We need a three-jaw pneumatic gripper for robots that load round parts into lathes and fixtures. The buyers run these lines themselves and pay for every repair, so it has to last and their own fitters must be able to service it. Ideally they grease it and swap a sensor without taking it off the robot. We expect 400 a year. It's a product at the upper end of the middle: cost counts, but wear and downtime count more.

At 6 bar the jaws together should grip with 5,750 N at their faces, 6.5 mm of stroke each, and hold 29 kg by friction alone (friction 0.1, safety factor 2). Air in the plants runs from 4 to 8 bar, and people will grip 50 mm above the jaw faces at the full 8. A stroke should take no more than 0.3 s, and parts should centre within 0.05 mm every time. When the jaws let go, the part must stay pushed against its seat, with at least 70 N over the last 5 mm. Keep it under 3 kg, 170 mm in diameter and 95 mm high from the mounting face, sensors and plugs included.

The adapter plates have three M8 threads on a 112 mm circle, and the bolts go in from the gripper's side. We can drill them for two 8 mm dowels wherever you like. Existing fingers use two M6 screws 24 mm apart, with 10 mm centring sleeves. Air comes by G1/8 hoses, but some customers want it through the plate instead. The robot has 24 V inputs with M8 plugs and must know "open" and "gripped". The cells are dry, so IP40 will do, but some are dusty and need a way to add protection.

## Design

**What the brief asks of the drive and the jaws**

- Each jaw grips with 5,750 / 3 = 1,917 N at 6 bar, and 2,556 N at 8 bar.
- At 8 bar, 50 mm above the jaw face, that force tips the jaw with up to 2,556 N × 74.5 mm = 190 N m, taken from the jaw's underside. This is the worst case for the guides.
- The M8 circle limits the cylinder, since the bolts pass beside it.

**Decisions**

1. **One piston and a wedge move all three jaws.** Three radial cylinders would each need 1,917 N / 0.6 MPa = 3,195 mm², a 64 mm bore. With the jaws and a push-off device above, that passes 95 mm in height, and the jaws would still need synchronising. Bell cranks would fit, but add three pivots that wear. A wedge with three slanted T-hooks pulls and pushes the jaws directly and keeps them centred.

2. **The bore is 95 mm.** The bolt holes begin 51.75 mm from the axis, which leaves 4.25 mm of wall beside the bore. Closing uses the side with the 25 mm stem: 0.6 × π/4 × (95² − 25²) = 3,958 N. An 80 mm bore gives 2,721 N, or 4,580 N at the jaws after hook friction, which is too little.

3. **The wedge slants 25° from the axis.** A piston stroke of 14.1 mm gives 14.1 × tan 25° = 6.57 mm a jaw, or 6.50 mm after 0.07 mm of play at the hook; 14 mm would leave 6.46 mm. With friction of 0.1 at the hooks, the jaws get 3,958 / tan(25° + 5.7°) = 6,660 N. The guides take about 0.1 × 3,958 = 400 N, and seals and tilting take more. I rate it at 5,750 N. At 30° the hooks pass only 5,500 N. At 20° the stroke grows to 18.1 mm and leaves 3.6 mm of hook in the closed jaw, against 7.6 mm here.

4. **Toothed guideways carry the jaws.** Each jaw has two ribs a side and stays guided over about 50 mm. The flanks that bear each way are 4 × 4.75 = 19 mm wide together, so 190 N m gives 6 × 190,000 / (19 × 51²) = 23 MPa at the ends. One rib a side would double that. Jaws are case-hardened, ground 16MnCr5. They run in hard-anodised aluminium, with 0.04 mm play at each flank.

5. **The hooks are shaped for a tilting jaw.** At 8 bar each hook pulls with 1,759 / (sin 25° + 0.1 cos 25°) = 3,430 N. The upper 3 mm of its shoulders are cut back, so a tilted jaw bears where the head is at full thickness, on 4.6 mm of height when closed. The 5 mm neck then sees about 3,430 / (5 × 5.1) = 135 MPa on average. The peak in its 0.6 mm root is estimated at 685 MPa, against about 850 MPa that the hardened case bears in fatigue. An endurance test must confirm this.

6. **The wedge has its own bearings, and the piston floats.** A 38 mm collar runs in the wedge room's wall and the 25 mm stem in the cylinder roof, each with 0.05 mm play. The piston has 0.2 mm all round, so only its seal touches the bore. It stops on the roof and on the cap.

7. **A sprung star pushes the part home.** A central plunger has no room to sink into, since the wedge rises to 0.3 mm below the centre cover. Three pins between the jaws leave the middle alone. Each spring gives 3.8 N/mm and is compressed 7.1 to 13.1 mm, so the star pushes with 82 to 151 N over 6 mm. A push on a tip, 44.5 mm off centre, would lock a guide shorter than 2 × 0.2 × 44.5 = 18 mm. Each pin therefore has a shank above and a skirt below in one bush, over 23 mm or more.

8. **Switches read the jaws.** Two 8 mm inductive switches look up at adjustable cams under two jaws, across a 0.8 mm gap. One is on for the first 1 mm from open. The other is on from 1 to 6 mm of stroke and off again when the jaws close on nothing, at 6.5 mm; a cam that covered it to the end would give a gripped part and an empty close the same signal. Fingers must therefore grip the part between 1 and 6 mm, and the robot reads this switch once the stroke is over. Two slots in the barrel also take 4 mm magnetic switches, which read the magnet in the piston.

9. **Air comes by hose or through the plate.** Two G1/8 side ports share drillings with two plugged M5 ports in the base. The larger chamber takes 100 cm³ in 0.3 s through a 3 mm duct, at 100,000 / 0.3 / 7.07 = 47 m/s, so the duct should not set the speed.

10. **Grease and purge air go in from outside.** A nipple on each arm feeds a groove that crosses all eight flanks of its jaw when open, then runs on to the hook. There are no wipers. Dusty cells get purge air through an M5 port, or a guard on the M3 threads beside the jaws.

**Making 400 a year**

- Housing: 6061-T6, turned and milled from bar, hard anodised, bores honed. A casting would still need nearly every face machined. The body with its cap and small parts weighs about 1.6 kg; in steel it would break the 3 kg limit alone. The guideways are disc-milled, then sized by a short broach, so they must run out freely.
- Cap in 6061-T6, piston in 7075-T6: turned and anodised.
- Wedge and jaws: milled (the wedge turned first), hardened, then ground on working faces. They need wheel reliefs and open flanks.
- Star: 6061-T6, milled from plate. Pins: 420 stainless, turned, hardened and ground. Bushes: phosphor bronze, turned and nickel-plated.
- Cover, badge and rating plate: laser-cut sheet. Switch brackets and cams: milled.
- Bought: O-rings, magnets, screws, plugs, nipples, switches with leads. The springs are coiled to order and shot-peened.

**Assembly and service**

1. Plug the purge and cross drillings; fit nipples and stem seal.
2. Fit the cams to the jaws. Slide the jaws in, 10 mm short of their place.
3. Lower the wedge to 9.3 mm above its place, push each jaw in until it stops on its hook, and let the wedge draw them home.
4. Fit the piston, with its seal and magnets, from below with one M8 screw, then the cap, with its seals and port plugs, with six M5 screws.
5. Fit cover, springs, pins with bushes, set screws and star.
6. Fit switches and brackets. The leads leave their slots above the mounting face and run round the barrel to the M8 plugs. Glue on the badge and rating plate.

Star, pins, bushes and springs come out from above with the gripper mounted. Jaws and piston seal need it off the robot, with the cap removed.

**Check against the brief**

| Target | Verdict |
|---|---|
| 5,750 N at 6 bar | To be tested; it depends on friction. At 4 bar it falls to two thirds, about 3,830 N and 19.5 kg, which the manual must state |
| 6.5 mm a jaw | Met only at nominal sizes: 14.1 × tan 25° − 0.07 = 6.50 mm. The general tolerance of ±0.2 mm on the housing's 19 mm of cylinder depth alone can take 0.2 × tan 25° = 0.09 mm, so the piston's stroke must grow by an amount to be worked out |
| 29 kg by friction | To be tested with the grip force: 5,750 × 0.1 / (2 × 9.81) = 29.3 kg at the jaw faces with the star free. Missed with it pressed down: (575 / 2 − 151) / 9.81 = 13.9 kg, and less on long fingers. Small pistons on the star's pins must hold it back, on an air line and valve of their own that vent just before the jaws open, since closing air would free the star too late; their size and room have to be worked out |
| 8 bar, grip at 50 mm | To be tested for endurance |
| 0.3 s a stroke | To be tested at 4 bar with the check valve fitted |
| 0.05 mm centring | Likely missed, to be tested: the wedge's play alone is 0.05 mm. Its collar must fit more closely, by an amount to be worked out with the jaws' play |
| 70 N over 5 mm | To be tested with the pistons on the pins: the springs give a central push of 82 N or more over 6 mm, which leaves 82 − 70 = 12 N for friction in guides and seals and for the springs' tolerance; if these use it up, the springs must be stronger |
| 3 kg | Met as drawn: 2.65 kg, which leaves 0.35 kg for the star's pistons and the check valve; their mass has to be worked out |
| 170 mm diameter | Met without a check valve at the port: body 150 mm, about 160 mm round the plugs. With one, still to be checked |
| 95 mm height | Met as drawn: 85.5 mm; to be checked again with the star's pistons |
| M8 circle, dowels, M6 fingers, G1/8, 24 V with M8 plugs | Met: bolts on 2 × 56 = 112 mm, two 8 mm H7 dowel holes, M6 threads 67 − 43 = 24 mm apart in 10 mm H7 seats, two G1/8 ports, 24 V switches with M8 plugs |
| Air through the plate | Met if the base plugs come out, the side ports are plugged and the plate carries an O-ring at each port |
| "Open" and "gripped" signals | "Open" met; "gripped" to be tested: its cam leaves the switch at 62 − 56 = 6 mm of stroke and an empty close ends at 6.5 mm, which leaves 0.5 mm for the switch's hysteresis. If that is too little, the cam can be set further in, but by less than 57 − 56 = 1 mm, or the switch would also be on with the jaws open |
| Added dust protection | Met: purge port, and threads for a guard |
| IP40 | To be tested |
| Greasing on the robot | Met: the nipples are in the arms' side walls, 57.5 − 44.5 = 13 mm above the ledge |
| Sensor swap on the robot | Missed with a plain adapter plate; it needs a notch for the lead |
| Upper-middle cost | Not costed |

Trade-offs that I accept, the first only with its remedy:

- Nothing holds the grip if air pressure fails, since a 25° wedge does not lock itself. The manual therefore calls for a double-solenoid 5/2 valve, which keeps its position on an emergency stop. Against a burst hose, a pilot-operated check valve with a hand vent must sit at the closing port, or in the plate where that brings the air; at the port its reach has to be checked against the 170 mm.
- Fingers of 150 mm at 8 bar cut the housing's life to an estimated 1.5 million grips, set by the set-screw holes in the star's bosses.

The model that follows doesn't yet have the star's pistons, the closer collar, the longer stroke or the check valve. These hold up its release, and so does the notch in the adapter plate.

design.py (build123d, millimetres) builds the pieces and their assembly, and ends with product, the parts list, where each made piece names the folder of its shop programs. Its other words: bodies: what moves as one, the first standing still; joins: how the copies of a body hold; joints: a tree, each at 0 in the pose drawn; stops: copies that meet at the end of a range; couples: gears, screws, belts and cables; springs: their two ends; cables: drawn only; order: each copy with the way it comes from, and how far; show: about six seconds of the product at work; stands: false if it is held, hung or bolted down; mounted: what a wall, door or bench holds; part_of: the larger machine; yearly: how many are made in a year; spec: the ratings, loads, sizes and flows of such a product; drives: what moves each axis; tools: tool points with their payload; tolerances: datums, sizes and fits that matter, by piece. Part 1 of 2:

FILE: design.py
"""Three-jaw pneumatic centric gripper with a sprung pressure star: 150 across, 6.5 a jaw, drawn open."""
from math import atan2, cos, degrees, hypot, pi, radians, sin, tan

from build123d import *


# Heights count from the mounting face. An arm's x runs outward along its jaw; a bay lies between two arms.
ARMS = (90, 210, 330)
BAYS = (30, 150, 270)
PORT_BAY, FRONT_BAY = BAYS[0], BAYS[2]
SWITCH_ARMS, PLATE_ARM = ARMS[:2], ARMS[2]
EDGE = 0.5
SMALL_EDGE = 0.3
COARSE = {2.5: 0.45, 3: 0.5, 4: 0.7, 5: 0.8, 6: 1, 8: 1.25}
CLEARANCE = {2.5: 2.9, 3: 3.4, 4: 4.5, 5: 5.5, 8: 8.5}
SUNK_HEAD = 2.24  # ISO 10642: head diameter over thread diameter
DRILL_POINT = 140
JIG_DRILL_POINT = 118

# Housing, outside
BODY_D = 150
BARREL_D = 125
CAP_T = 6
DECK_Z = 28
LEDGE_Z = 44.5
TOP_Z = 67
FLAT_X, FLAT_BLEND, BLEND_RUN_OUT = 65, 3, 0.05
ARM_W = 62
FACET_X, FACET_END_X, FACET_ANGLE, FACET_BLEND = 62, 68.6, 15, 10
BOSS_R, BOSS_BLEND = 12, 8
TOP_CHAMFER = 1
GUARD_THREAD, GUARD_Y, GUARD_Z, GUARD_DEPTH = 3, 17.7, 43, 8  # threads for a dust guard beside each jaw, their depth

# Mounting face: three M8 cap screws from above at 15 N m, and two dowels, for an adapter plate to the robot's ISO 9409-1 flange
MOUNT_R = 56
MOUNT_HOLE_D = CLEARANCE[8]
MOUNT_SEAT_D, MOUNT_SEAT_Z = 14, 36
DOWEL_D, DOWEL_DEPTH, DOWEL_R, DOWEL_ANGLES = 8, 10, 55.5, (165, 285)
DOWEL_CORE_D, DOWEL_CORE_DEPTH = 7.8, 11

# Drive
BORE_D = 95
STEM_D, STEM_PLAY = 25, 0.05
STROKE = 14.1
WEDGE_ANGLE = 25
WEDGE_RATIO = tan(radians(WEDGE_ANGLE))
JAW_STROKE = STROKE * WEDGE_RATIO
RATED_BAR, TOP_BAR = 6, 8

# Cylinder roof and wedge room. The wedge has two bearings, both hard anodised and honed:
# its collar runs in the room's wall, just below the hooks' thrust, and its stem in the gland
ROOF_Z = 35
STEP_D, STEP_Z = 76, 30
GLAND_D, GLAND_Z = 37, 25
ROOM_D, ROOM_Z, ROOM_X, ROOM_CORNER, ROOM_MOUTH = 38, 34, 34.5, 6.5, 0.8

# The cylinder's mouth takes the cap's spigot and the opening air. It is wider than the piston seal,
# which is squeezed only in the cone beyond the air hole. Lead-ins for seals are to ISO 3601-2
MOUTH_D, MOUTH_Z, MOUTH_LEAD_IN = 97, 12.7, 1.5
LEAD_ANGLE = 20
LEAD = tan(radians(LEAD_ANGLE))
BORE_Z = MOUTH_Z + (MOUTH_D - BORE_D) / 2 / LEAD

# Seals: bore and cord of each ring, and its groove
STEM_RING, STEM_GROOVE_D, STEM_GROOVE_W, STEM_RING_Z = (25, 2.5), 29.2, 3.4, 29.5
PISTON_RING, PISTON_GROOVE_D, PISTON_GROOVE_W = (88.49, 3.53), 89, 4.4  # ISO 3601-1 size 238
CAP_RING, CAP_GROOVE_D, CAP_GROOVE_W, CAP_RING_Z = (94, 1.5), 94.7, 2, 8.3
BOLT_RING, BOLT_RING_SEAT_D = (9, 1.5), 12.2
PORT_RING, PORT_RING_SEAT_D = (5, 1.5), 8.2
RING_SEAT_DEPTH = 1.15

# Toothed guideway
SLOT_W, SLOT_Z = 19, 43.3
GROOVE_SPAN, GROOVE_TIP = 29, 2.9
RIB_ZS = (47.9, 57.5)
FLANK_ANGLE = 20
FLANK_PLAY = 0.04

# Base jaw
JAW_W, JAW_SPAN = 18.6, 28.5
JAW_Z, JAW_H = 43.5, 24.5
JAW_END_X = 74.5
JAW_STEP_X, JAW_STEP = 34, 2.8
ENTRY_X, ENTRY_STEP, ENTRY_CHAMFER = 23.5, 5, 0.6  # the T-slot's lips end lower than its back, which stops on the hook as it enters
FINGER_XS = (43, 67)
FINGER_THREAD, FINGER_DEPTH = 6, 12
SLEEVE_D, SLEEVE_DEPTH = 10, 2.5  # H7 seats for a finger's centring sleeves

# Wedge hook; thicknesses are square to the slant
HOOKS = [angle - ARMS[0] for angle in ARMS]
WEDGE_Z, WEDGE_H = 48.5, 16.7
COLLAR_H, HOOK_FOOT, HOOK_FOOT_D = 5.5, 6, 56.5
HOOK_X = 32  # the hook's outer face, run on to the collar's underside
HOOK_W, NECK_W, HOOK_SIDE_PLAY = 12, 5, 0.2
HOOK_T, HOOK_PLAY = 5.5, 0.06
HOOK_ROOT, HOOK_EDGE = 0.6, 0.4  # radius in each inside corner of hook and T-slot, and the chamfer that clears it
LIP_T, LIP_ROOM = 5, 0.4
WEDGE_BLEND, ARM_ROOT = 6.5, 0.5
STEM_NECK_D, STEM_NECK_W = 24.2, 1.2  # wheel relief
PILOT_D, PILOT_PLAY, PILOT_L = 23.8, 0.04, 1.5  # the stem's nose centres the piston, and starts inside the stem seal
STEM_LEAD_IN = (STEM_D - STEM_PLAY - PILOT_D + PILOT_PLAY) / 2 / LEAD
BOLT, BOLT_L, BOLT_DEPTH, BOLT_SINK = 8, 20, 17, 0.1

# A gripping jaw tilts in its guide. The upper ends of the hook's shoulders are cut back, so that it bears where the head has its full thickness
RELIEF_H, RELIEF_W, RELIEF_LAND = 3, 2, 0.1  # its height, its width, and what it leaves beside the neck
RELIEF_X = HOOK_X - (WEDGE_H - RELIEF_H) * WEDGE_RATIO - HOOK_T / cos(radians(WEDGE_ANGLE)) - RELIEF_W / 2
RELIEF_Y = (NECK_W + RELIEF_W) / 2 + RELIEF_LAND

# Cap
SPIGOT_Z, SPIGOT_PLAY = 10.4, 0.08
STOP_RING_D, CAP_FACE_Z, CAP_FLOOR_Z = 74, 9.4, 3
AIR_NOTCH_W, AIR_NOTCH_R = 8, 42.3
CAP_SCREW, CAP_SCREW_L, CAP_SCREW_R, CAP_SCREW_DEPTH, CAP_SCREW_SINK = 5, 16, 55, 12, 0.2
CAP_SCREWS = range(0, 360, 60)

# Piston; its heights count from the underside of its rim. The wedge carries it, and only its seal touches the bore
PISTON_Z = SPIGOT_Z + STROKE
PISTON_D, PISTON_H = 94.6, 10
PISTON_GROOVE_Z = 4.5
HUB_D, HUB_DROP = 48, 7
PISTON_GAP = 0.5
PILOT_DEPTH = 2
HUB_TOP = GLAND_Z - PISTON_Z
WEB_TOP = STEP_Z - PISTON_GAP - PISTON_Z
STEM_L = WEDGE_Z - GLAND_Z + PILOT_DEPTH
MAGNET_OD, MAGNET_ID, MAGNET_T, MAGNET_Z, MAGNET_PLAY, MAGNET_GAP = 94, 83, 2.4, 1, 0.1, 1
MAGNET_LIP_D = 88

# Air: G1/8 side ports (ISO 228) on the far flat, M5 ports in the base, M5 purge port in front
PORT_THREAD, PORT_PITCH, PORT_CORE_D = 9.728, 0.907, 8.8
PORT_Y, PORT_Z, PORT_THREAD_DEPTH, PORT_DEPTH = 16, 35.2, 8, 14.5
DUCT_D, DUCT_X = 3, 52.5
DUCT_R, DUCT_ANGLE = hypot(DUCT_X, PORT_Y), degrees(atan2(PORT_Y, DUCT_X))
OPEN_ANGLE, CLOSE_ANGLE = PORT_BAY - DUCT_ANGLE, PORT_BAY + DUCT_ANGLE
RISER_DEPTH, CLOSE_DUCT_DEPTH = 27.2, 27
CROSS_Z, CROSS_PLUG, CROSS_PLUG_L, CROSS_THREAD_DEPTH = 11.2, 4, 4, 5.5
CROSS_DEPTH = (BARREL_D - MOUTH_D) / 2 + 1
PLUG, PLUG_L, PLUG_SINK = 5, 5, 0.3
PURGE_Y, PURGE_Z, PURGE_THREAD_DEPTH, PURGE_DEPTH = -15.3, 39.8, 7.5, 49

# Grease, given with the jaws open: a nipple in the far wall of each arm feeds a groove that runs round the jaw,
# across all eight flanks, and on under it to the hook
GREASE_SIDES = (1, -1, 1)
GREASE_X, GREASE_Z, GREASE_DUCT_D = 44, RIB_ZS[1], 2.5
GREASE_DUCT_DEPTH = (ARM_W - GROOVE_SPAN) / 2 + 1
GREASE_GROOVE_W, GREASE_GROOVE_DEPTH, GREASE_RUN_OUT = 2.5, 1, 16
FEEDER_W, FEEDER_DEPTH = 3, 0.5
NIPPLE_THREAD, NIPPLE_L, NIPPLE_THREAD_DEPTH, NIPPLE_CORE_DEPTH = 6, 6, 7.5, 10

# Centre cover; it lies below the jaws' top faces, so that fingers run clear of it
COVER_AF, COVER_CORNER, COVER_T, COVER_PLAY, COVER_EDGE = 53, 4, 2, 0.2, 0.4
FINGER_GAP = 0.5
COVER_Z = JAW_Z + JAW_H - FINGER_GAP - COVER_T
COVER_SCREW, COVER_SCREW_L, COVER_SCREW_R, COVER_THREAD_DEPTH = 2.5, 5, 26, 3.7
COVER_SCREWS = range(0, 360, 60)

# Pressure star. Each pin runs in its bush with its shank above and its skirt below, over 23 of length or more
PIN_R = 35.5
STAR_Z, STAR_T = 80.5, 5
STAR_ARM_W, STAR_TIP_X, STAR_WEB_X, STAR_BLEND, STAR_CHAMFER = 20, 44.5, 16, 8, 0.7
STAR_SCREW, STAR_SCREW_L, STAR_SCREW_DEPTH = 4, 10, 7
STAR_TRAVEL = 6
PIN_D, PIN_PLAY = 8, 0.1
SKIRT_D, SKIRT_Z, SKIRT_ROOF = 11, 61, 1.5
PIN_NECK_D, PIN_NECK_W = 7.4, 1.5  # wheel relief
BUSH_D, BUSH_PLAY, BUSH_L, BUSH_Z = 13.5, 0.03, 29.4, 38
BUSH_GROOVE_D, BUSH_GROOVE_W = 12, 3.1
SET_SCREW, SET_SCREW_L, SET_SCREW_Z = 3, 6, 64
WELL_D, WELL_Z = 8.8, 37  # the spring's seats in housing and skirt
STAR_SPRING = dict(wire=1.1, outer=8.4, active_coils=10, free_length=29.6, fitted_length=SKIRT_Z - SKIRT_ROOF - WELL_Z)

# Switch cam in each jaw: one screw draws it outward, the other pushes it inward and locks it. A switch is on while the cam
# covers its axis. The rear cam lies outside its switch, which is on from 1 to 6 of the stroke and off when the jaws close on nothing;
# the others lie inside, and are on for the first 1 from open
CAM_SCREW, CAM_SCREW_Y, CAM_SCREW_Z = 2.5, 4, 48.2
CLOSED_CAM_X, OPEN_CAM_X = 62, 57  # the cam's outer face
CAM_XS = (CLOSED_CAM_X, OPEN_CAM_X, OPEN_CAM_X)
DRAW_SCREW_L, LOCK_SCREW_L, SHORT_LOCK_SCREW_L, LOCK_SEAT_DEPTH = 20, 16, 12, 1
HEAD_POCKET_W, HEAD_POCKET_DEPTH = 5.6, 2.8
CAM_WAY_XS, CAM_WAY_W, CAM_WAY_H, CAM_WAY_CORNER = (49, 69), 15.2, 7.4, 1.6
CAM_L, CAM_W, CAM_H, CAM_LIFT = 5, 15.1, 7, 0.1

# Inductive switches (IEC 60947-5-2, short plain 8 mm barrel) and their brackets. A switch goes in from the side
# and up to a shoulder, which sets its gap to the cam; its lead leaves the slot above the mounting face
SWITCH_D, SWITCH_L, SWITCH_X, SWITCH_TOP_Z, SWITCH_WINDOW_D = 8, 25, 56, 42.8, 6.5
SWITCH_SLOT_W = 8.1
CABLE_D, CABLE_BEND, CABLE_Z, CABLE_R, CABLE_SIDE, CABLE_SKEW = 2.5, 8, 3, 64, 2, 35
CONNECTOR_D, CONNECTOR_L, CONNECTOR_R, CONNECTOR_ANGLES = 10, 32, 68, (65, 135)
BRACKET_W, BRACKET_H, BRACKET_Z, BRACKET_CORNER = 21.5, 15, 19.8, 1
BRACKET_X, BRACKET_T, BRACKET_LUG_T, BRACKET_NOTCH_R = 55, 8, 2, 3.25
BRACKET_SCREW, BRACKET_SCREW_L, BRACKET_SCREW_Y, BRACKET_SCREW_DZ, BRACKET_THREAD_DEPTH = 3, 6, 8, 4.4, 4.4
NEST_W, NEST_H, NEST_CORNER, CLAMP_GAP = 26, 15.6, 2.2, 0.4
NEST_X = BRACKET_X - CLAMP_GAP

# C-slots for 4 mm magnetic switches: open along the barrel, they run on in the deck past the magnet's highest place
MAGNET_SLOT_D, MAGNET_SLOT_MOUTH, MAGNET_SLOT_X, MAGNET_SLOT_Y = 4.2, 3, 56.3, 20
MAGNET_SLOT_Z, MAGNET_SLOT_END_Z = 26, 37

# Badge and rating plate
FOIL_T = 0.5
BADGE_W, BADGE_H, BADGE_Z = 36, 9, 16.8
PLATE_W, PLATE_H, PLATE_Z, PLATE_X, PLATE_CORNER, PLATE_MARGIN = 31, 15, 18, 60.3, 1, 0.4

UP = (Align.CENTER, Align.CENTER, Align.MIN)
DOWN = (Align.CENTER, Align.CENTER, Align.MAX)


def polar(r, angle):
    return r * cos(radians(angle)), r * sin(radians(angle))


def turned(angle, x, y, z):
    """A point of an arm or bay at that angle, in the gripper's frame."""
    return tuple((Rot(0, 0, angle) * Pos(x, y, z)).position)


def outward(angle, x, y, z):
    """A place on the side of an arm or bay: z points outward, x across, y up."""
    return Rot(0, 0, angle) * Plane.YZ.offset(x).location * Pos(y, z)


def underside(x, y, z):
    return Pos(x, y, z) * Rot(180, 0, 0)


def core_d(thread):
    return round(thread - COARSE[thread], 1) if thread != 2.5 else 2.05


def drilled_depth(thread, depth):
    """Full-diameter depth of the core hole under a blind thread."""
    return depth + 1.6 * COARSE[thread]


def drill(d, depth, point=DRILL_POINT, thread=0, thread_depth=0, mouth=0):
    """What a drill, a tap and a countersink take away below z = 0."""
    top = (thread or d) / 2
    wall = [(top + mouth, 0), (top, -mouth)] if mouth else [(top, 0)]
    if thread:
        wall += [(top, -thread_depth), (d / 2, -thread_depth)]
    tip = d / 2 / tan(radians(point / 2)) if point < 180 else 0
    with BuildPart(mode=Mode.PRIVATE) as tool:
        with BuildSketch(Plane.XZ) as section:
            Polygon((0, 0), *wall, (d / 2, -depth), (0, -depth - tip), align=None)
        revolve(section.sketch, Axis.Z)
    return tool.part


def tapped(thread, depth, point=DRILL_POINT, mouth=0):
    return drill(core_d(thread), drilled_depth(thread, depth), point, thread, depth, mouth)


def section(points):
    """A turned piece's half section, from (radius, height) points."""
    with BuildSketch(Plane.XZ, mode=Mode.PRIVATE) as half:
        Polygon(*points, align=None)
    return half.sketch


def rib_half(y, play=0):
    """Half the height of a guide tooth at y from the jaw's middle."""
    return GROOVE_TIP / 2 + (GROOVE_SPAN / 2 - y) * tan(radians(FLANK_ANGLE)) - play / cos(radians(FLANK_ANGLE))


def guide_points(width, span, bottom, top, play=0):
    """The toothed section of guideway and jaw, as (across, height)."""
    root, tip = width / 2, span / 2
    side = [(root, bottom)]
    for z in RIB_ZS:
        side += [(root, z - rib_half(root, play)), (tip, z - rib_half(tip, play)),
                 (tip, z + rib_half(tip, play)), (root, z + rib_half(root, play))]
    side.append((root, top))
    return side + [(-y, z) for y, z in reversed(side)]


def slant(z):
    """The plane of the hook's outer face through x = HOOK_X at height z: its x runs up the slant, its z out of the wedge."""
    run, rise = polar(1, WEDGE_ANGLE)
    return Plane((HOOK_X, 0, z), x_dir=(-rise, 0, run), z_dir=(run, 0, rise))


def deck_outline():
    """The three flats, whose blends run out of the turned body."""
    with BuildSketch(mode=Mode.PRIVATE) as outline:
        RegularPolygon(FLAT_X, 3, major_radius=False, rotation=ARMS[0])
        Circle(BODY_D / 2 + BLEND_RUN_OUT, mode=Mode.INTERSECT)
        fillet(outline.vertices(), FLAT_BLEND)
    return outline.sketch


def arms_outline():
    """The three arms above the ledges, with a boss for a star pin in each bay."""
    facet_y = ARM_W / 2 - (FACET_END_X - FACET_X) * tan(radians(FACET_ANGLE))
    side = [(0, ARM_W / 2), (FACET_X, ARM_W / 2), (FACET_END_X, facet_y), (FACET_END_X + 12, facet_y - 12)]
    with BuildSketch(mode=Mode.PRIVATE) as outline:
        with PolarLocations(0, 3, ARMS[0]):
            Polygon(*[(x, -y) for x, y in side], *reversed(side), align=None)
        with PolarLocations(PIN_R, 3, BAYS[0]):
            Circle(BOSS_R)
        fillet([v for v in outline.vertices() if hypot(v.X, v.Y) < PIN_R + BOSS_R - 0.1], BOSS_BLEND)
        fillet([v for v in outline.vertices() if abs(hypot(v.X, v.Y) - hypot(FACET_X, ARM_W / 2)) < 0.1], FACET_BLEND)
    return outline.sketch


def room_outline():
    """The room in which the wedge rises and sinks."""
    with BuildSketch(mode=Mode.PRIVATE) as outline:
        Circle(ROOM_D / 2)
        with PolarLocations(ROOM_X / 2, 3, ARMS[0]):
            RectangleRounded(ROOM_X, SLOT_W, ROOM_CORNER)
    return outline.sketch


def cover_outline(play=0):
    with BuildSketch(mode=Mode.PRIVATE) as outline:
        RegularPolygon(COVER_AF / 2 + play, 6, major_radius=False)
        fillet(outline.vertices(), COVER_CORNER + play)
    return outline.sketch


def open_slots(width, x, y, angles):
    """Round-ended slots that run outward from x, either side of the middle of an arm or bay."""
    with BuildSketch(mode=Mode.PRIVATE) as slots:
        with Locations([Rot(0, 0, angle) * Pos(x + 10, side) for angle in angles for side in {y, -y}]):
            SlotCenterToCenter(20, width)
    return slots.sketch


def grease_places():
    """A place on the far wall of each arm: z points out of the wall."""
    return [Rot(0, 0, angle) * Plane((GREASE_X, side * ARM_W / 2, GREASE_Z), x_dir=(1, 0, 0), z_dir=(0, side, 0)).location
            for angle, side in zip(ARMS, GREASE_SIDES)]


BRACKET_SCREWS = ((BRACKET_SCREW_Y, -BRACKET_SCREW_DZ), (-BRACKET_SCREW_Y, BRACKET_SCREW_DZ))


def make_housing():
    body, barrel, bore, mouth, stem = BODY_D / 2, BARREL_D / 2, BORE_D / 2, MOUTH_D / 2, STEM_D / 2
    groove = STEM_RING_Z - STEM_GROOVE_W / 2, STEM_RING_Z + STEM_GROOVE_W / 2
    with BuildPart() as housing:
        # A deck with three flats and the arms on it, all within the turned body
        extrude(deck_outline(), LEDGE_Z)
        chamfer(housing.edges().group_by(Axis.Z)[-1], EDGE)
        extrude(Plane.XY.offset(DECK_Z) * arms_outline(), TOP_Z - DECK_Z)
        chamfer(housing.edges().group_by(Axis.Z)[-1], TOP_CHAMFER)
        revolve(section([
            (stem, TOP_Z), (stem, groove[1]), (STEM_GROOVE_D / 2, groove[1]), (STEM_GROOVE_D / 2, groove[0]), (stem, groove[0]),
            (stem, GLAND_Z + EDGE), (stem + EDGE, GLAND_Z), (GLAND_D / 2, GLAND_Z), (GLAND_D / 2, STEP_Z), (STEP_D / 2, STEP_Z),
            (STEP_D / 2, ROOF_Z), (bore, ROOF_Z), (bore, BORE_Z), (mouth, MOUTH_Z), (mouth, CAP_T + MOUTH_LEAD_IN),
            (mouth + MOUTH_LEAD_IN * LEAD, CAP_T), (barrel - SMALL_EDGE, CAP_T), (barrel, CAP_T + SMALL_EDGE),
            (barrel, DECK_Z), (body - EDGE, DECK_Z), (body, DECK_Z + EDGE), (body, TOP_Z - EDGE), (body - EDGE, TOP_Z)]),
                Axis.Z, mode=Mode.INTERSECT)

        # Guideways, wedge room and the cover's seat. The teeth are disc-milled and sized by a broach in place of a form cutter
        for angle in ARMS:
            with BuildSketch(outward(angle, 0, 0, 0)):
                Polygon(*guide_points(SLOT_W, GROOVE_SPAN, SLOT_Z, TOP_Z), align=None)
                with Locations((0, TOP_Z)):
                    Trapezoid(SLOT_W + 2 * SMALL_EDGE, SMALL_EDGE, 45, rotation=180, align=(Align.CENTER, Align.MIN))
            extrude(amount=BODY_D, mode=Mode.SUBTRACT)
        extrude(Plane.XY.offset(ROOM_Z) * room_outline(), TOP_Z, mode=Mode.SUBTRACT)
        extrude(Plane.XY.offset(COVER_Z) * cover_outline(COVER_PLAY), TOP_Z, mode=Mode.SUBTRACT)
        with Locations((0, 0, ROOM_Z)):
            add(drill(STEM_D, 1, 180, mouth=EDGE), mode=Mode.SUBTRACT)
        with Locations((0, 0, COVER_Z)):
            add(drill(ROOM_D, 1, 180, mouth=ROOM_MOUTH), mode=Mode.SUBTRACT)
        with Locations((0, 0, COVER_Z)), PolarLocations(COVER_SCREW_R, len(COVER_SCREWS)):
            add(tapped(COVER_SCREW, COVER_THREAD_DEPTH), mode=Mode.SUBTRACT)

        # Star: seats for bushes and springs, and set screws
        with Locations((0, 0, TOP_Z)), PolarLocations(PIN_R, 3, BAYS[0]):
            add(drill(BUSH_D, TOP_Z - BUSH_Z, 180, mouth=SMALL_EDGE), mode=Mode.SUBTRACT)
            Hole(WELL_D / 2, TOP_Z - WELL_Z)
        with Locations([outward(angle, PIN_R + BOSS_R, 0, SET_SCREW_Z) for angle in BAYS]):
            Hole(SET_SCREW / 2, BOSS_R - BUSH_GROOVE_D / 2)

        # Mounting bolts, with their seats open to the flats, and dowels
        extrude(Plane.XY.offset(MOUNT_SEAT_Z) * open_slots(MOUNT_SEAT_D, MOUNT_R, 0, BAYS), LEDGE_Z - MOUNT_SEAT_Z, mode=Mode.SUBTRACT)
        extrude(Plane.XY.offset(LEDGE_Z) * open_slots(MOUNT_SEAT_D + 2 * EDGE, MOUNT_R, 0, BAYS), -EDGE, taper=45, mode=Mode.SUBTRACT)
        with Locations((0, 0, MOUNT_SEAT_Z)), PolarLocations(MOUNT_R, 3, BAYS[0]):
            add(drill(MOUNT_HOLE_D, MOUNT_SEAT_Z, mouth=SMALL_EDGE), mode=Mode.SUBTRACT)
        with Locations([underside(*polar(DOWEL_R, angle), CAP_T) for angle in DOWEL_ANGLES]):
            add(drill(DOWEL_CORE_D, DOWEL_CORE_DEPTH, thread=DOWEL_D, thread_depth=DOWEL_DEPTH, mouth=EDGE), mode=Mode.SUBTRACT)
        with Locations([underside(*polar(CAP_SCREW_R, angle), CAP_T) for angle in CAP_SCREWS]):
            add(tapped(CAP_SCREW, CAP_SCREW_DEPTH), mode=Mode.SUBTRACT)

        # Air: a riser joins each side port to its base port; one leads in over the piston, the other under it
        with Locations([underside(*polar(DUCT_R, angle), CAP_T) for angle in (OPEN_ANGLE, CLOSE_ANGLE)]):
            Hole(PORT_RING_SEAT_D / 2, RING_SEAT_DEPTH)
            add(drill(DUCT_D, RISER_DEPTH), mode=Mode.SUBTRACT)
        with Locations([outward(PORT_BAY, FLAT_X, y, PORT_Z) for y in (-PORT_Y, PORT_Y)]):
            add(drill(PORT_CORE_D, PORT_DEPTH, JIG_DRILL_POINT, PORT_THREAD, PORT_THREAD_DEPTH), mode=Mode.SUBTRACT)
        with Locations(outward(PORT_BAY, FLAT_X, PORT_Y, PORT_Z)):
            add(drill(DUCT_D, CLOSE_DUCT_DEPTH, JIG_DRILL_POINT), mode=Mode.SUBTRACT)
        with Locations(outward(OPEN_ANGLE, barrel, 0, CROSS_Z)):
            add(drill(core_d(CROSS_PLUG), barrel - DUCT_R, JIG_DRILL_POINT, CROSS_PLUG, CROSS_THREAD_DEPTH), mode=Mode.SUBTRACT)
            Hole(DUCT_D / 2, CROSS_DEPTH)

        # Purge air reaches the wedge room from the front flat; the room holds no pressure, and breathes through the guideways
        with Locations(outward(FRONT_BAY, FLAT_X, PURGE_Y, PURGE_Z)):
            add(drill(core_d(PLUG), PURGE_DEPTH, JIG_DRILL_POINT, PLUG, PURGE_THREAD_DEPTH, 0.15), mode=Mode.SUBTRACT)

        # Grease ducts, into the upper groove of each guideway
        with Locations(grease_places()):
            add(drill(core_d(NIPPLE_THREAD), NIPPLE_CORE_DEPTH, JIG_DRILL_POINT, NIPPLE_THREAD, NIPPLE_THREAD_DEPTH), mode=Mode.SUBTRACT)
            Hole(GREASE_DUCT_D / 2, GREASE_DUCT_DEPTH)

        # Switch slots, bracket nests, the rating plate's flat and the dust guard's threads
        extrude(open_slots(SWITCH_SLOT_W, SWITCH_X, 0, SWITCH_ARMS), BRACKET_Z, mode=Mode.SUBTRACT)
        with Locations([underside(*polar(SWITCH_X, angle), BRACKET_Z) for angle in SWITCH_ARMS]):
            Hole(SWITCH_SLOT_W / 2, SWITCH_TOP_Z - BRACKET_Z)
            Hole(SWITCH_WINDOW_D / 2, SLOT_Z - BRACKET_Z + 1)
        for angle in SWITCH_ARMS:
            with BuildSketch(outward(angle, NEST_X, 0, BRACKET_Z)):
                RectangleRounded(NEST_W, NEST_H, NEST_CORNER)
            extrude(amount=2 * BRACKET_T, mode=Mode.SUBTRACT)
            with Locations(outward(angle, NEST_X, 0, BRACKET_Z)), Locations(*BRACKET_SCREWS):
                add(tapped(BRACKET_SCREW, BRACKET_THREAD_DEPTH), mode=Mode.SUBTRACT)
        with Locations([underside(*turned(ARMS[0], MAGNET_SLOT_X, y, CAP_T)) for y in (-MAGNET_SLOT_Y, MAGNET_SLOT_Y)]):
            add(drill(MAGNET_SLOT_D, MAGNET_SLOT_END_Z - CAP_T), mode=Mode.SUBTRACT)
        with BuildSketch(outward(ARMS[0], MAGNET_SLOT_X, 0, 0)):
            with Locations((-MAGNET_SLOT_Y, MAGNET_SLOT_Z / 2), (MAGNET_SLOT_Y, MAGNET_SLOT_Z / 2)):
                SlotOverall(MAGNET_SLOT_Z - 1, MAGNET_SLOT_MOUTH, rotation=90)
        extrude(amount=BRACKET_T, mode=Mode.SUBTRACT)
        with BuildSketch(outward(PLATE_ARM, PLATE_X, 0, PLATE_Z)):
            Rectangle(2 * PLATE_W, PLATE_H + 2 * PLATE_MARGIN)
        extrude(amount=BRACKET_T, mode=Mode.SUBTRACT)
        with Locations([outward(angle, body, y, GUARD_Z) for angle in ARMS for y in (-GUARD_Y, GUARD_Y)]):
            add(tapped(GUARD_THREAD, GUARD_DEPTH), mode=Mode.SUBTRACT)
    return housing.part


def make_cap():
    rim, spigot = BARREL_D / 2, (MOUTH_D - SPIGOT_PLAY) / 2
    groove = CAP_RING_Z - CAP_GROOVE_W / 2, CAP_RING_Z + CAP_GROOVE_W / 2
    floor = HUB_D / 2 + PISTON_GAP
    with BuildPart() as cap:
        revolve(section([
            (0, 0), (rim - EDGE, 0), (rim, EDGE), (rim, CAP_T - SMALL_EDGE), (rim - SMALL_EDGE, CAP_T), (spigot, CAP_T),
            (spigot, groove[0]), (CAP_GROOVE_D / 2, groove[0]), (CAP_GROOVE_D / 2, groove[1]), (spigot, groove[1]),
            (spigot, SPIGOT_Z - EDGE), (spigot - EDGE, SPIGOT_Z), (STOP_RING_D / 2, SPIGOT_Z), (STOP_RING_D / 2, CAP_FACE_Z),
            (floor + CAP_FACE_Z - CAP_FLOOR_Z, CAP_FACE_Z), (floor, CAP_FLOOR_Z), (0, CAP_FLOOR_Z)]), Axis.Z)
        # The notch lets air under the piston while it rests on the stop ring
        with BuildSketch(Plane.XY.offset(CAP_FACE_Z)):
            SlotCenterPoint(polar(STOP_RING_D / 2, OPEN_ANGLE), polar(AIR_NOTCH_R, OPEN_ANGLE), AIR_NOTCH_W)
        extrude(amount=SPIGOT_Z, mode=Mode.SUBTRACT)
        extrude(open_slots(SWITCH_SLOT_W, SWITCH_X, 0, SWITCH_ARMS), CAP_T, mode=Mode.SUBTRACT)
        extrude(open_slots(MAGNET_SLOT_D, MAGNET_SLOT_X, MAGNET_SLOT_Y, ARMS[:1]), CAP_T, mode=Mode.SUBTRACT)
        with Locations([underside(*polar(CAP_SCREW_R, angle), 0) for angle in CAP_SCREWS]):
            CounterSinkHole(CLEARANCE[CAP_SCREW] / 2, SUNK_HEAD * CAP_SCREW / 2 + CAP_SCREW_SINK, CAP_T, 90)
        with Locations([underside(*polar(MOUNT_R, angle), 0) for angle in BAYS]):
            Hole(MOUNT_HOLE_D / 2, CAP_T)
        with Locations([underside(*polar(DOWEL_R, angle), 0) for angle in DOWEL_ANGLES]):
            Hole(CLEARANCE[DOWEL_D] / 2, CAP_T)
        with Locations([underside(*polar(DUCT_R, angle), 0) for angle in (OPEN_ANGLE, CLOSE_ANGLE)]):
            Hole(PLUG / 2, CAP_T)
    return cap.part


def make_piston():
    rim, seal_top = PISTON_D / 2, PISTON_GROOVE_Z + PISTON_GROOVE_W
    magnet, magnet_top = MAGNET_ID / 2 - MAGNET_PLAY / 2, MAGNET_Z + MAGNET_T + MAGNET_PLAY
    head = SUNK_HEAD * BOLT / 2 + BOLT_SINK
    hole = CLEARANCE[BOLT] / 2
    with BuildPart() as piston:
        revolve(section([
            (head, -HUB_DROP), (HUB_D / 2, -HUB_DROP), (HUB_D / 2 + HUB_DROP, 0), (MAGNET_LIP_D / 2, 0),
            (MAGNET_LIP_D / 2, MAGNET_Z), (magnet, MAGNET_Z), (magnet, magnet_top), (rim, magnet_top),
            (rim, PISTON_GROOVE_Z), (PISTON_GROOVE_D / 2, PISTON_GROOVE_Z), (PISTON_GROOVE_D / 2, seal_top), (rim, seal_top),
            (rim, PISTON_H - EDGE), (rim - EDGE, PISTON_H), (STEP_D / 2 + PISTON_GAP, PISTON_H), (STEP_D / 2 + PISTON_GAP, WEB_TOP),
            (GLAND_D / 2 + 1, WEB_TOP), (GLAND_D / 2 + 1, HUB_TOP), (PILOT_D / 2 + EDGE, HUB_TOP), (PILOT_D / 2, HUB_TOP - EDGE),
            (PILOT_D / 2, HUB_TOP - PILOT_DEPTH), (hole, HUB_TOP - PILOT_DEPTH), (hole, head - hole - HUB_DROP)]), Axis.Z)
    return piston.part


def wedge_outline():
    with BuildSketch(mode=Mode.PRIVATE) as outline:
        with PolarLocations(HOOK_X / 2, 3):
            Rectangle(HOOK_X, HOOK_W)
        fillet([v for v in outline.vertices() if hypot(v.X, v.Y) < HOOK_W], WEDGE_BLEND)
    return outline.sketch


def hook_room():
    """What is cut away round a hook, seen along the slant: x runs across the hook, y out of the wedge."""
    face, shoulder = -HOOK_PLAY / 2, HOOK_PLAY / 2 - HOOK_T
    with BuildSketch(mode=Mode.PRIVATE) as room:
        with Locations((0, shoulder - LIP_T - LIP_ROOM)):
            Rectangle(ROOM_D, HOOK_X, align=(Align.CENTER, Align.MIN))
        with Locations((0, face)):
            Rectangle(HOOK_W, face - shoulder, align=(Align.CENTER, Align.MAX), mode=Mode.SUBTRACT)
            Rectangle(NECK_W, HOOK_X, align=(Align.CENTER, Align.MAX), mode=Mode.SUBTRACT)
        chamfer([v for v in room.vertices() if abs(abs(v.X) - HOOK_W / 2) < 0.01], HOOK_EDGE)
        fillet([v for v in room.vertices() if abs(abs(v.X) - NECK_W / 2) < 0.01], HOOK_ROOT)
    return room.sketch


def tee_slot():
    """The jaw's slot for the hook, seen the same way."""
    neck = NECK_W + 2 * HOOK_SIDE_PLAY
    with BuildSketch(mode=Mode.PRIVATE) as slot:
        RectangleRounded(HOOK_W + 2 * HOOK_SIDE_PLAY, HOOK_T, HOOK_ROOT, align=(Align.CENTER, Align.MAX))
        Rectangle(neck, HOOK_X, align=(Align.CENTER, Align.MAX))
        chamfer([v for v in slot.vertices() if abs(abs(v.X) - neck / 2) < 0.01 and abs(v.Y + HOOK_T) < 0.01], HOOK_EDGE)
    return slot.sketch


def make_wedge():
    """Its origin is the middle of the collar's underside."""
    stem, collar, pilot = (STEM_D - STEM_PLAY) / 2, (ROOM_D - STEM_PLAY) / 2, (PILOT_D - PILOT_PLAY) / 2
    with BuildPart(mode=Mode.PRIVATE) as gaps:
        with BuildSketch(Plane.XY.offset(COLLAR_H)):
            Circle(2 * HOOK_X)
            add(wedge_outline(), mode=Mode.SUBTRACT)
        extrude(amount=WEDGE_H)
        fillet(gaps.edges().group_by(Axis.Z)[0], ARM_ROOT)
    with BuildPart() as wedge:
        revolve(section([
            (0, -STEM_L), (pilot - SMALL_EDGE, -STEM_L), (pilot, SMALL_EDGE - STEM_L), (pilot, PILOT_L - STEM_L),
            (stem, PILOT_L + STEM_LEAD_IN - STEM_L), (stem, -STEM_NECK_W), (STEM_NECK_D / 2, -STEM_NECK_W), (STEM_NECK_D / 2, 0),
            (collar - EDGE, 0), (collar, EDGE), (collar, HOOK_FOOT), (HOOK_FOOT_D / 2, HOOK_FOOT),
            (HOOK_X - 1, HOOK_FOOT + HOOK_X - 1 - HOOK_FOOT_D / 2), (HOOK_X - 1, WEDGE_H), (0, WEDGE_H)]), Axis.Z)
        # Three arms stand on the collar, and each ends in a slanted T-hook
        add(gaps.part, mode=Mode.SUBTRACT)
        for angle in HOOKS:
            extrude(Rot(0, 0, angle) * slant(0).location * Plane.YZ.location * hook_room(), 2 * WEDGE_H, mode=Mode.SUBTRACT)
        with BuildSketch(Plane.XY.offset(WEDGE_H)):
            with PolarLocations(RELIEF_X, len(HOOKS)), GridLocations(0, 2 * RELIEF_Y + NECK_W, 1, 2):
                SlotCenterToCenter(NECK_W, RELIEF_W, rotation=90)
        extrude(amount=-RELIEF_H, mode=Mode.SUBTRACT)
        with Locations(underside(0, 0, -STEM_L)):
            Hole(BOLT_RING_SEAT_D / 2, RING_SEAT_DEPTH)
            add(tapped(BOLT, BOLT_DEPTH), mode=Mode.SUBTRACT)
    return wedge.part


def nose_outline():
    """The jaw's toothed section in the plane of its slanted nose, run on above and below."""
    run, rise = polar(1, WEDGE_ANGLE)
    level = WEDGE_Z - (HOOK_T + LIP_T) * rise
    with BuildSketch(mode=Mode.PRIVATE) as outline:
        Polygon(*[((z - level) / run, -y) for y, z in guide_points(JAW_W, JAW_SPAN, JAW_Z - 3, TOP_Z + 3, FLANK_PLAY)], align=None)
    return outline.sketch


LIP_X = HOOK_X - (JAW_Z + JAW_H - ENTRY_STEP - WEDGE_Z) * WEDGE_RATIO - HOOK_T / cos(radians(WEDGE_ANGLE))
ENTRY_W, ENTRY_L = 2.8, HOOK_W - 2  # the vee that chamfers the lips' upper ends


def make_jaw():
    """Its origin lies under it, on the gripper's axis when it is open."""
    face = slant(WEDGE_Z - JAW_Z).location
    nose = face * Pos(0, 0, -HOOK_T - LIP_T)
    with BuildPart(mode=Mode.PRIVATE) as lead_in:
        with Locations(nose * Pos(0, 0, 2 * EDGE)):
            Box(4 * JAW_H, 2 * JAW_SPAN, HOOK_X, align=DOWN)
        extrude(nose * offset(nose_outline(), -EDGE, kind=Kind.INTERSECTION, mode=Mode.PRIVATE), 3 * EDGE, taper=-45, mode=Mode.SUBTRACT)
    with BuildPart() as jaw:
        with BuildSketch(Plane.YZ):
            Polygon(*[(y, z - JAW_Z) for y, z in guide_points(JAW_W, JAW_SPAN, JAW_Z, JAW_Z + JAW_H, FLANK_PLAY)], align=None)
        extrude(amount=JAW_END_X)
        with Locations((0, 0, JAW_H)):
            Box(2 * JAW_STEP_X, JAW_SPAN, 2 * JAW_STEP, mode=Mode.SUBTRACT)
            Box(2 * ENTRY_X, JAW_SPAN, 2 * ENTRY_STEP, mode=Mode.SUBTRACT)
        chamfer(jaw.edges().group_by(Axis.Z)[-1], EDGE)
        # Slanted nose, chamfered to enter the guideway, with the T-slot for the hook
        add(lead_in.part, mode=Mode.SUBTRACT)
        extrude(face * Plane.YZ.location * tee_slot(), 2 * JAW_H, both=True, mode=Mode.SUBTRACT)
        with BuildSketch(Plane.XY.offset(JAW_H - ENTRY_STEP)):
            with Locations((LIP_X - ENTRY_CHAMFER + ENTRY_W / 2, 0)):
                SlotCenterToCenter(ENTRY_L, ENTRY_W, rotation=90)
        extrude(amount=-2 * ENTRY_CHAMFER, taper=45, mode=Mode.SUBTRACT)
        # Grease grooves: down both sides, across the underside, and along it to the hook
        with BuildSketch(Plane.YZ.offset(GREASE_X)):
            with Locations((0, GREASE_GROOVE_DEPTH)):
                Rectangle(JAW_SPAN, JAW_H, align=(Align.CENTER, Align.MAX))
            with GridLocations(JAW_W + 2 * (GREASE_RUN_OUT - GREASE_GROOVE_DEPTH), 0, 2, 1):
                SlotCenterToCenter(2 * (GREASE_Z - JAW_Z), 2 * GREASE_RUN_OUT, rotation=90)
        extrude(amount=GREASE_GROOVE_W / 2, both=True, mode=Mode.SUBTRACT)
        with Locations(((HOOK_X + GREASE_X) / 2, 0, 0)):
            Box(GREASE_X - HOOK_X, FEEDER_W, 2 * FEEDER_DEPTH, mode=Mode.SUBTRACT)
        # Finger seats
        with Locations([(x, 0, JAW_H) for x in FINGER_XS]):
            add(drill(SLEEVE_D, SLEEVE_DEPTH, 180, mouth=SMALL_EDGE), mode=Mode.SUBTRACT)
            add(tapped(FINGER_THREAD, FINGER_DEPTH), mode=Mode.SUBTRACT)
        # The cam's way, and its two screws in the end wall
        with BuildSketch():
            with Locations((sum(CAM_WAY_XS) / 2, 0)):
                RectangleRounded(CAM_WAY_XS[1] - CAM_WAY_XS[0], CAM_WAY_W, CAM_WAY_CORNER)
        extrude(amount=CAM_WAY_H, mode=Mode.SUBTRACT)
        with BuildSketch(outward(0, JAW_END_X, 0, CAM_SCREW_Z - JAW_Z)):
            SlotCenterToCenter(2 * CAM_SCREW_Y, HEAD_POCKET_W)
        extrude(amount=-HEAD_POCKET_DEPTH, mode=Mode.SUBTRACT)
        for y, d in ((CAM_SCREW_Y, CLEARANCE[CAM_SCREW]), (-CAM_SCREW_Y, CAM_SCREW)):
            with Locations(outward(0, JAW_END_X, y, CAM_SCREW_Z - JAW_Z)):
                Hole(d / 2, JAW_END_X - OPEN_CAM_X)
    return jaw.part


def make_cam():
    """Its origin is the middle of the lower edge of its outer face."""
    with BuildPart() as cam:
        with BuildSketch(Plane.YZ):
            with Locations((0, CAM_H / 2)):
                Rectangle(CAM_W, CAM_H)
            with Locations((CAM_SCREW_Y, CAM_SCREW_Z - JAW_Z - CAM_LIFT)):
                Circle(CAM_SCREW / 2, mode=Mode.SUBTRACT)
        extrude(amount=-CAM_L)
        with Locations(outward(0, 0, -CAM_SCREW_Y, CAM_SCREW_Z - JAW_Z - CAM_LIFT)):
            Hole(CLEARANCE[CAM_SCREW] / 2, LOCK_SEAT_DEPTH)
    return cam.part


def make_cover():
    with BuildPart() as cover:
        extrude(cover_outline(), COVER_T)
        chamfer(cover.edges().group_by(Axis.Z)[-1], COVER_EDGE)
        with Locations((0, 0, COVER_T)), PolarLocations(COVER_SCREW_R, len(COVER_SCREWS)):
            CounterSinkHole(CLEARANCE[COVER_SCREW] / 2, SUNK_HEAD * COVER_SCREW / 2, COVER_T, 90)
    return cover.part


def star_outline():
    with BuildSketch(mode=Mode.PRIVATE) as outline:
        with PolarLocations((STAR_TIP_X - STAR_ARM_W / 2) / 2, 3, BAYS[0]):
            SlotCenterToCenter(STAR_TIP_X - STAR_ARM_W / 2, STAR_ARM_W)
        RegularPolygon(STAR_WEB_X, 6, major_radius=False)
        fillet([v for v in outline.vertices() if hypot(v.X, v.Y) < STAR_ARM_W], STAR_BLEND)
    return outline.sketch


def make_star():
    with BuildPart() as star:
        extrude(star_outline(), STAR_T)
        chamfer(star.edges().filter_by(Plane.XY), STAR_CHAMFER)
        with Locations((0, 0, STAR_T)), PolarLocations(PIN_R, 3, BAYS[0]):
            CounterSinkHole(CLEARANCE[STAR_SCREW] / 2, SUNK_HEAD * STAR_SCREW / 2, STAR_T, 90)
    return star.part


PIN_L = STAR_Z - SKIRT_Z
SKIRT_L = SKIRT_Z - BUSH_Z - STAR_TRAVEL


def make_star_pin():
    """Its origin is the skirt's shoulder, which stops in the bush; the skirt's rim ends the travel on the seat's floor."""
    shank, skirt, well = (PIN_D - PIN_PLAY) / 2, (SKIRT_D - PIN_PLAY) / 2, WELL_D / 2
    with BuildPart() as pin:
        revolve(section([
            (0, -SKIRT_ROOF), (well, -SKIRT_ROOF), (well, SMALL_EDGE - SKIRT_L), (well + SMALL_EDGE, -SKIRT_L),
            (skirt - SMALL_EDGE, -SKIRT_L), (skirt, SMALL_EDGE - SKIRT_L), (skirt, -EDGE), (skirt - EDGE, 0),
            (PIN_NECK_D / 2, 0), (PIN_NECK_D / 2, PIN_NECK_W), (shank, PIN_NECK_W),
            (shank, PIN_L - SMALL_EDGE), (shank - SMALL_EDGE, PIN_L), (0, PIN_L)]), Axis.Z)
        fillet(pin.edges().filter_by_position(Axis.Z, -SKIRT_ROOF, -SKIRT_ROOF).filter_by(GeomType.CIRCLE), EDGE)
        with Locations((0, 0, PIN_L)):
            add(tapped(STAR_SCREW, STAR_SCREW_DEPTH), mode=Mode.SUBTRACT)
    return pin.part


def make_star_bush():
    out, bore, skirt, shoulder = (BUSH_D - BUSH_PLAY) / 2, PIN_D / 2, SKIRT_D / 2, SKIRT_Z - BUSH_Z
    groove = SET_SCREW_Z - BUSH_Z - BUSH_GROOVE_W / 2, SET_SCREW_Z - BUSH_Z + BUSH_GROOVE_W / 2
    with BuildPart() as bush:
        revolve(section([
            (bore, shoulder + SMALL_EDGE), (bore + SMALL_EDGE, shoulder), (skirt, shoulder), (skirt, SMALL_EDGE), (skirt + SMALL_EDGE, 0),
            (out - SMALL_EDGE, 0), (out, SMALL_EDGE), (out, groove[0]), (BUSH_GROOVE_D / 2, groove[0]),
            (BUSH_GROOVE_D / 2, groove[1]), (out, groove[1]), (out, BUSH_L - SMALL_EDGE),
            (out - SMALL_EDGE, BUSH_L), (bore + SMALL_EDGE, BUSH_L), (bore, BUSH_L - SMALL_EDGE)]), Axis.Z)
    return bush.part


def make_star_spring():
    """The room that the coil takes as fitted"""
    with BuildPart() as spring:
        with BuildSketch():
            Circle(STAR_SPRING["outer"] / 2)
            Circle(STAR_SPRING["outer"] / 2 - STAR_SPRING["wire"], mode=Mode.SUBTRACT)
        extrude(amount=STAR_SPRING["fitted_length"])
    return spring.part


def bracket_outline():
    with BuildSketch(mode=Mode.PRIVATE) as outline:
        RectangleRounded(BRACKET_W, BRACKET_H, BRACKET_CORNER)
    return outline.sketch


def make_switch_bracket():
    """A saddle over the switch, with a screw sunk into two opposite corners."""
    with BuildPart() as bracket:
        extrude(bracket_outline(), BRACKET_T)
        with BuildSketch(Plane.XZ):
            with Locations((0, SWITCH_X - BRACKET_X - BRACKET_T / 2)):
                SlotCenterToCenter(BRACKET_T, SWITCH_D, rotation=90)
        extrude(amount=BRACKET_H, both=True, mode=Mode.SUBTRACT)
        with BuildSketch(Plane.XY.offset(BRACKET_LUG_T)):
            with PolarLocations(0, 2), Locations((BRACKET_SCREW_Y - BRACKET_NOTCH_R, BRACKET_NOTCH_R - BRACKET_SCREW_DZ)):
                RectangleRounded(BRACKET_W, BRACKET_H, BRACKET_NOTCH_R, align=(Align.MIN, Align.MAX))
        extrude(amount=BRACKET_T, mode=Mode.SUBTRACT)
        with Locations(*BRACKET_SCREWS):
            Hole(CLEARANCE[BRACKET_SCREW] / 2)
    return bracket.part


def make_badge():
    """Rolled to the barrel; its z points outward."""
    with BuildPart() as badge:
        with BuildSketch(Plane.XY.offset(-BADGE_H)):
            SlotOverall(BADGE_W, BADGE_H)
        extrude(amount=2 * BADGE_H)
        with BuildSketch(Plane.XZ):
            with Locations((0, -BARREL_D / 2)):
                Circle(BARREL_D / 2 + FOIL_T)
                Circle(BARREL_D / 2, mode=Mode.SUBTRACT)
        extrude(amount=BADGE_H, both=True, mode=Mode.INTERSECT)
    return badge.part


def plate_outline():
    with BuildSketch(mode=Mode.PRIVATE) as outline:
        RectangleRounded(PLATE_W, PLATE_H, PLATE_CORNER)
    return outline.sketch


def make_rating_plate():
    with BuildPart() as plate:
        extrude(plate_outline(), FOIL_T)
    return plate.part


# Bought parts

def screw(points, key, top, depth):
    with BuildPart() as part:
        revolve(section(points), Axis.Z)
        with BuildSketch(Plane.XY.offset(top)):
            RegularPolygon(key / 2, 6, major_radius=False)
        extrude(amount=-depth, mode=Mode.SUBTRACT)
    return part.part


def shank(d, length):
    return [(d / 2, 0.1 * d - length), (0.4 * d, -length), (0, -length)]


def make_sunk_screw(d, length):
    head = SUNK_HEAD * d / 2
    return screw([(0, 0), (head, 0), (d / 2, d / 2 - head), *shank(d, length)], {2.5: 1.5, 4: 2.5, 5: 3, 8: 5}[d], 0, 0.44 * d)


def make_cap_screw(d, length):
    head, key = {2.5: (2.25, 2), 3: (2.75, 2.5)}[d]
    return screw([(0, d), (head - 0.1 * d, d), (head, 0.9 * d), (head, 0), (d / 2, 0), *shank(d, length)], key, d, 0.55 * d)


def make_set_screw(d, length):
    return screw([(0, 0), (d / 2, 0), *shank(d, length)], d / 2, 0, 0.4 * length)


def make_o_ring(bore, cord):
    with BuildPart() as ring:
        Torus((bore + cord) / 2, cord / 2)
    return ring.part


def make_magnet_half():
    with BuildPart() as magnet:
        with BuildSketch():
            Circle(MAGNET_OD / 2)
            Circle(MAGNET_ID / 2, mode=Mode.SUBTRACT)
            with Locations((MAGNET_GAP / 2, 0)):
                Rectangle(MAGNET_OD, MAGNET_OD, align=(Align.MIN, Align.CENTER), mode=Mode.INTERSECT)
        extrude(amount=MAGNET_T)
    return magnet.part


def make_switch():
    """Its sensing face is at z = 0; the lead leaves its other end."""
    with BuildPart() as switch:
        Cylinder(SWITCH_D / 2, SWITCH_L, align=DOWN)
        chamfer(switch.edges().filter_by(GeomType.CIRCLE), SMALL_EDGE)
    return switch.part


def make_connector():
    """The keyed three-pin M8 plug (IEC 61076-2-104) that is moulded onto a switch's lead, which enters at z = 0."""
    tail, grip, shell, cup, reach, ring = 2.5, 4.5, 4, 2.8, 6.5, 6
    neck = CONNECTOR_L - reach
    with BuildPart() as connector:
        revolve(section([
            (0, 0), (tail, 0), (grip, ring), (grip, neck - ring), (CONNECTOR_D / 2, neck - ring), (CONNECTOR_D / 2, neck), (shell, neck),
            (shell, CONNECTOR_L - EDGE), (shell - EDGE, CONNECTOR_L), (cup, CONNECTOR_L), (cup, neck), (0, neck)]), Axis.Z)
        with Locations((0, 0, neck)), Locations((-1.7, 0), (1.7, 0), (0, 1.7)):
            Cylinder(0.5, reach - 1, align=UP)
    return connector.part


def connector_place(angle):
    """A plug lies loose on its lead behind the barrel, where a hand takes it; it points clockwise."""
    return Rot(0, 0, angle) * Pos(CONNECTOR_R, 0, CONNECTOR_D / 2) * Rot(90, 0, 0)

def make_grease_nipple():
    """DIN 3405 A, with a funnel in place of a head: it seats at z = 0, with its M6 thread below."""
    key, hexagon, funnel, ball = 7, 3, 2.5, 0.9
    with BuildPart() as nipple:
        Cylinder(NIPPLE_THREAD / 2, NIPPLE_L, align=DOWN)
        chamfer(nipple.edges().group_by(Axis.Z)[0], 0.6)
        with BuildSketch():
            RegularPolygon(key / 2, 6, major_radius=False)
        extrude(amount=hexagon)
        revolve(section([(0, hexagon), (funnel, hexagon), (ball, hexagon / 2), (0, hexagon / 2)]), Axis.Z, mode=Mode.SUBTRACT)
    return nipple.part


if __name__ == "__main__":
    jaw, cam, nipple = make_jaw(), make_cam(), make_grease_nipple()
    pin, bush, star_spring = make_star_pin(), make_star_bush(), make_star_spring()
    bracket, switch, connector, magnet = make_switch_bracket(), make_switch(), make_connector(), make_magnet_half()
    draw_screw, lock_screw = make_cap_screw(CAM_SCREW, DRAW_SCREW_L), make_cap_screw(CAM_SCREW, LOCK_SCREW_L)
    short_lock_screw = make_cap_screw(CAM_SCREW, SHORT_LOCK_SCREW_L)
    cap_screw, cover_screw = make_sunk_screw(CAP_SCREW, CAP_SCREW_L), make_sunk_screw(COVER_SCREW, COVER_SCREW_L)
    star_screw, bracket_screw = make_sunk_screw(STAR_SCREW, STAR_SCREW_L), make_cap_screw(BRACKET_SCREW, BRACKET_SCREW_L)
    set_screw, plug, port_ring = make_set_screw(SET_SCREW, SET_SCREW_L), make_set_screw(PLUG, PLUG_L), make_o_ring(*PORT_RING)
    base_ports = [polar(DUCT_R, angle) for angle in (OPEN_ANGLE, CLOSE_ANGLE)]
    assembly = Compound(children=[
        Location() * make_housing(),  # Housing-1
        Location() * make_cap(),  # Cap-1
        Pos(0, 0, PISTON_Z) * make_piston(),  # Piston-1
        Pos(0, 0, WEDGE_Z) * Rot(0, 0, ARMS[0]) * make_wedge(),  # Wedge-1
        *[Pos(0, 0, JAW_Z) * Rot(0, 0, a) * jaw for a in ARMS],  # Jaw
        *[Rot(0, 0, a) * Pos(x, 0, JAW_Z + CAM_LIFT) * cam for a, x in zip(ARMS, CAM_XS)],  # Switch cam
        *[outward(a, JAW_END_X - HEAD_POCKET_DEPTH, CAM_SCREW_Y, CAM_SCREW_Z) * draw_screw for a in ARMS],  # Cam adjusting screw
        outward(ARMS[0], CLOSED_CAM_X - LOCK_SEAT_DEPTH + SHORT_LOCK_SCREW_L, -CAM_SCREW_Y, CAM_SCREW_Z) * short_lock_screw,  # Short cam lock screw-1
        *[outward(a, OPEN_CAM_X - LOCK_SEAT_DEPTH + LOCK_SCREW_L, -CAM_SCREW_Y, CAM_SCREW_Z) * lock_screw for a in ARMS[1:]],  # Cam lock screw
        Pos(0, 0, COVER_Z) * make_cover(),  # Cover-1
        *[Pos(*polar(COVER_SCREW_R, a), COVER_Z + COVER_T) * cover_screw for a in COVER_SCREWS],  # Cover screw
        Pos(0, 0, STAR_Z) * make_star(),  # Star-1
        *[Pos(*polar(PIN_R, a), SKIRT_Z) * pin for a in BAYS],  # Star pin
        *[Pos(*polar(PIN_R, a), BUSH_Z) * bush for a in BAYS],  # Star bush
        *[Pos(*polar(PIN_R, a), WELL_Z) * star_spring for a in BAYS],  # Star spring
        *[Pos(*polar(PIN_R, a), STAR_Z + STAR_T) * star_screw for a in BAYS],  # Star screw
        *[outward(a, PIN_R + BUSH_GROOVE_D / 2 + SET_SCREW_L, 0, SET_SCREW_Z) * set_screw for a in BAYS],  # Bush set screw
        underside(0, 0, PISTON_Z - HUB_DROP + BOLT_SINK) * make_sunk_screw(BOLT, BOLT_L),  # Piston screw-1
        *[Pos(0, 0, PISTON_Z + MAGNET_Z) * Rot(0, 0, a) * magnet for a in (0, 180)],  # Magnet half
        Pos(0, 0, PISTON_Z + PISTON_GROOVE_Z + PISTON_GROOVE_W / 2) * make_o_ring(*PISTON_RING),  # Piston seal-1
        Pos(0, 0, STEM_RING_Z) * make_o_ring(*STEM_RING),  # Stem seal-1
        Pos(0, 0, WEDGE_Z - STEM_L + RING_SEAT_DEPTH / 2) * make_o_ring(*BOLT_RING),  # Stem end seal-1
        Pos(0, 0, CAP_RING_Z) * make_o_ring(*CAP_RING),  # Cap seal-1
        *[Pos(x, y, CAP_T + RING_SEAT_DEPTH / 2) * port_ring for x, y in base_ports],  # Base port seal
        *[underside(*polar(CAP_SCREW_R, a), CAP_SCREW_SINK) * cap_screw for a in CAP_SCREWS],  # Cap screw
        *[underside(x, y, PLUG_SINK) * plug for x, y in base_ports],  # Port plug
        outward(FRONT_BAY, FLAT_X, PURGE_Y, PURGE_Z) * plug,  # Port plug-3
        outward(OPEN_ANGLE, BARREL_D / 2 - PLUG_SINK, 0, CROSS_Z) * make_set_screw(CROSS_PLUG, CROSS_PLUG_L),  # Duct plug-1
        *[place * nipple for place in grease_places()],  # Grease nipple
        *[Pos(*polar(SWITCH_X, a), SWITCH_TOP_Z) * switch for a in SWITCH_ARMS],  # Proximity switch
        *[connector_place(a) * connector for a in CONNECTOR_ANGLES],  # Switch plug
        *[outward(a, BRACKET_X, 0, BRACKET_Z) * bracket for a in SWITCH_ARMS],  # Switch bracket
        *[outward(a, BRACKET_X + BRACKET_LUG_T, y, BRACKET_Z + z) * bracket_screw for a in SWITCH_ARMS for y, z in BRACKET_SCREWS],  # Bracket screw
        outward(FRONT_BAY, BARREL_D / 2, 0, BADGE_Z) * make_badge(),  # Badge-1
        outward(PLATE_ARM, PLATE_X, 0, PLATE_Z) * make_rating_plate(),  # Rating plate-1
    ])


def copies(name, count):
    return [f"{name}-{k + 1}" for k in range(count)]


def way(angle):
    return [*polar(1, angle), 0]


def ring(size):
    return {"bought": f"ORING {size[0]}x{size[1]}", "material": "rubber NBR"}


def switch_lead(arm, end):
    """Down the slot, out of it aslant under the bracket, and clockwise round the barrel to the plug."""
    out, across = polar(CABLE_BEND, -CABLE_SKEW)
    round_barrel = [(CABLE_R + CABLE_SIDE, arm - 8), *((CABLE_R, angle) for angle in range(arm - 24, end + 10, -16))]
    return {"d": CABLE_D, "finish": "black rubber", "through": [
        ["frame", turned(arm, SWITCH_X, 0, SWITCH_TOP_Z - SWITCH_L), [0, 0, -1]],
        ["frame", turned(arm, SWITCH_X, CABLE_SIDE, CABLE_Z + CABLE_BEND), [0, 0, -1]],
        ["frame", turned(arm, SWITCH_X + out, CABLE_SIDE + across, CABLE_Z), way(arm - CABLE_SKEW)],
        *[["frame", turned(angle, r, 0, CABLE_Z), way(angle - 90)] for r, angle in round_barrel],
        ["frame", tuple(connector_place(end).position), way(end - 90)]]}


def t_slot_point(y, depth):
    """A point of the jaw's T-slot, half way up, that far in from its back."""
    return tuple((slant(WEDGE_Z - JAW_Z).location * Pos(WEDGE_H / 2, y, -depth)).position)


def hook_point(angle, y, depth):
    return tuple((Rot(0, 0, angle) * slant(0).location * Pos(WEDGE_H - 2, y, -depth)).position)


def flank_points(play=0):
    """The middle of each of a guide's eight flanks, as (across, height)."""
    y = (JAW_W + JAW_SPAN) / 4
    return [(side * y, z + up * rib_half(y, play)) for side in (-1, 1) for z in RIB_ZS for up in (-1, 1)]


OLIVE = "#958a55 anodised aluminium"
CLOSE_N = RATED_BAR / 10 * pi / 4 * (BORE_D ** 2 - STEM_D ** 2)
GRIP_N = 5750  # closing, all three jaws together; it falls as the fingers get longer
FINGER_L = 50  # to the point of grip
FINGER_X = sum(FINGER_XS) / 2
LOCK_SCREWS = ["Short cam lock screw-1", *copies("Cam lock screw", 2)]
JAWS = [(k + 1, angle) for k, angle in enumerate(ARMS)]
PINS = [(k + 1, angle) for k, angle in enumerate(BAYS)]

product = {
    "name": "Three-jaw pneumatic centric gripper with pressure star",
    "yearly": 400,
    "part_of": "industrial robot arm",
    "stands": False,
    "mounted": ["Cap-1"],  # the cap lies on the adapter plate, but the bolts and dowels hold the housing through it
    "pieces": {
        "Housing": {"folder": "housing", "material": "aluminium 6061-T6", "finish": OLIVE},
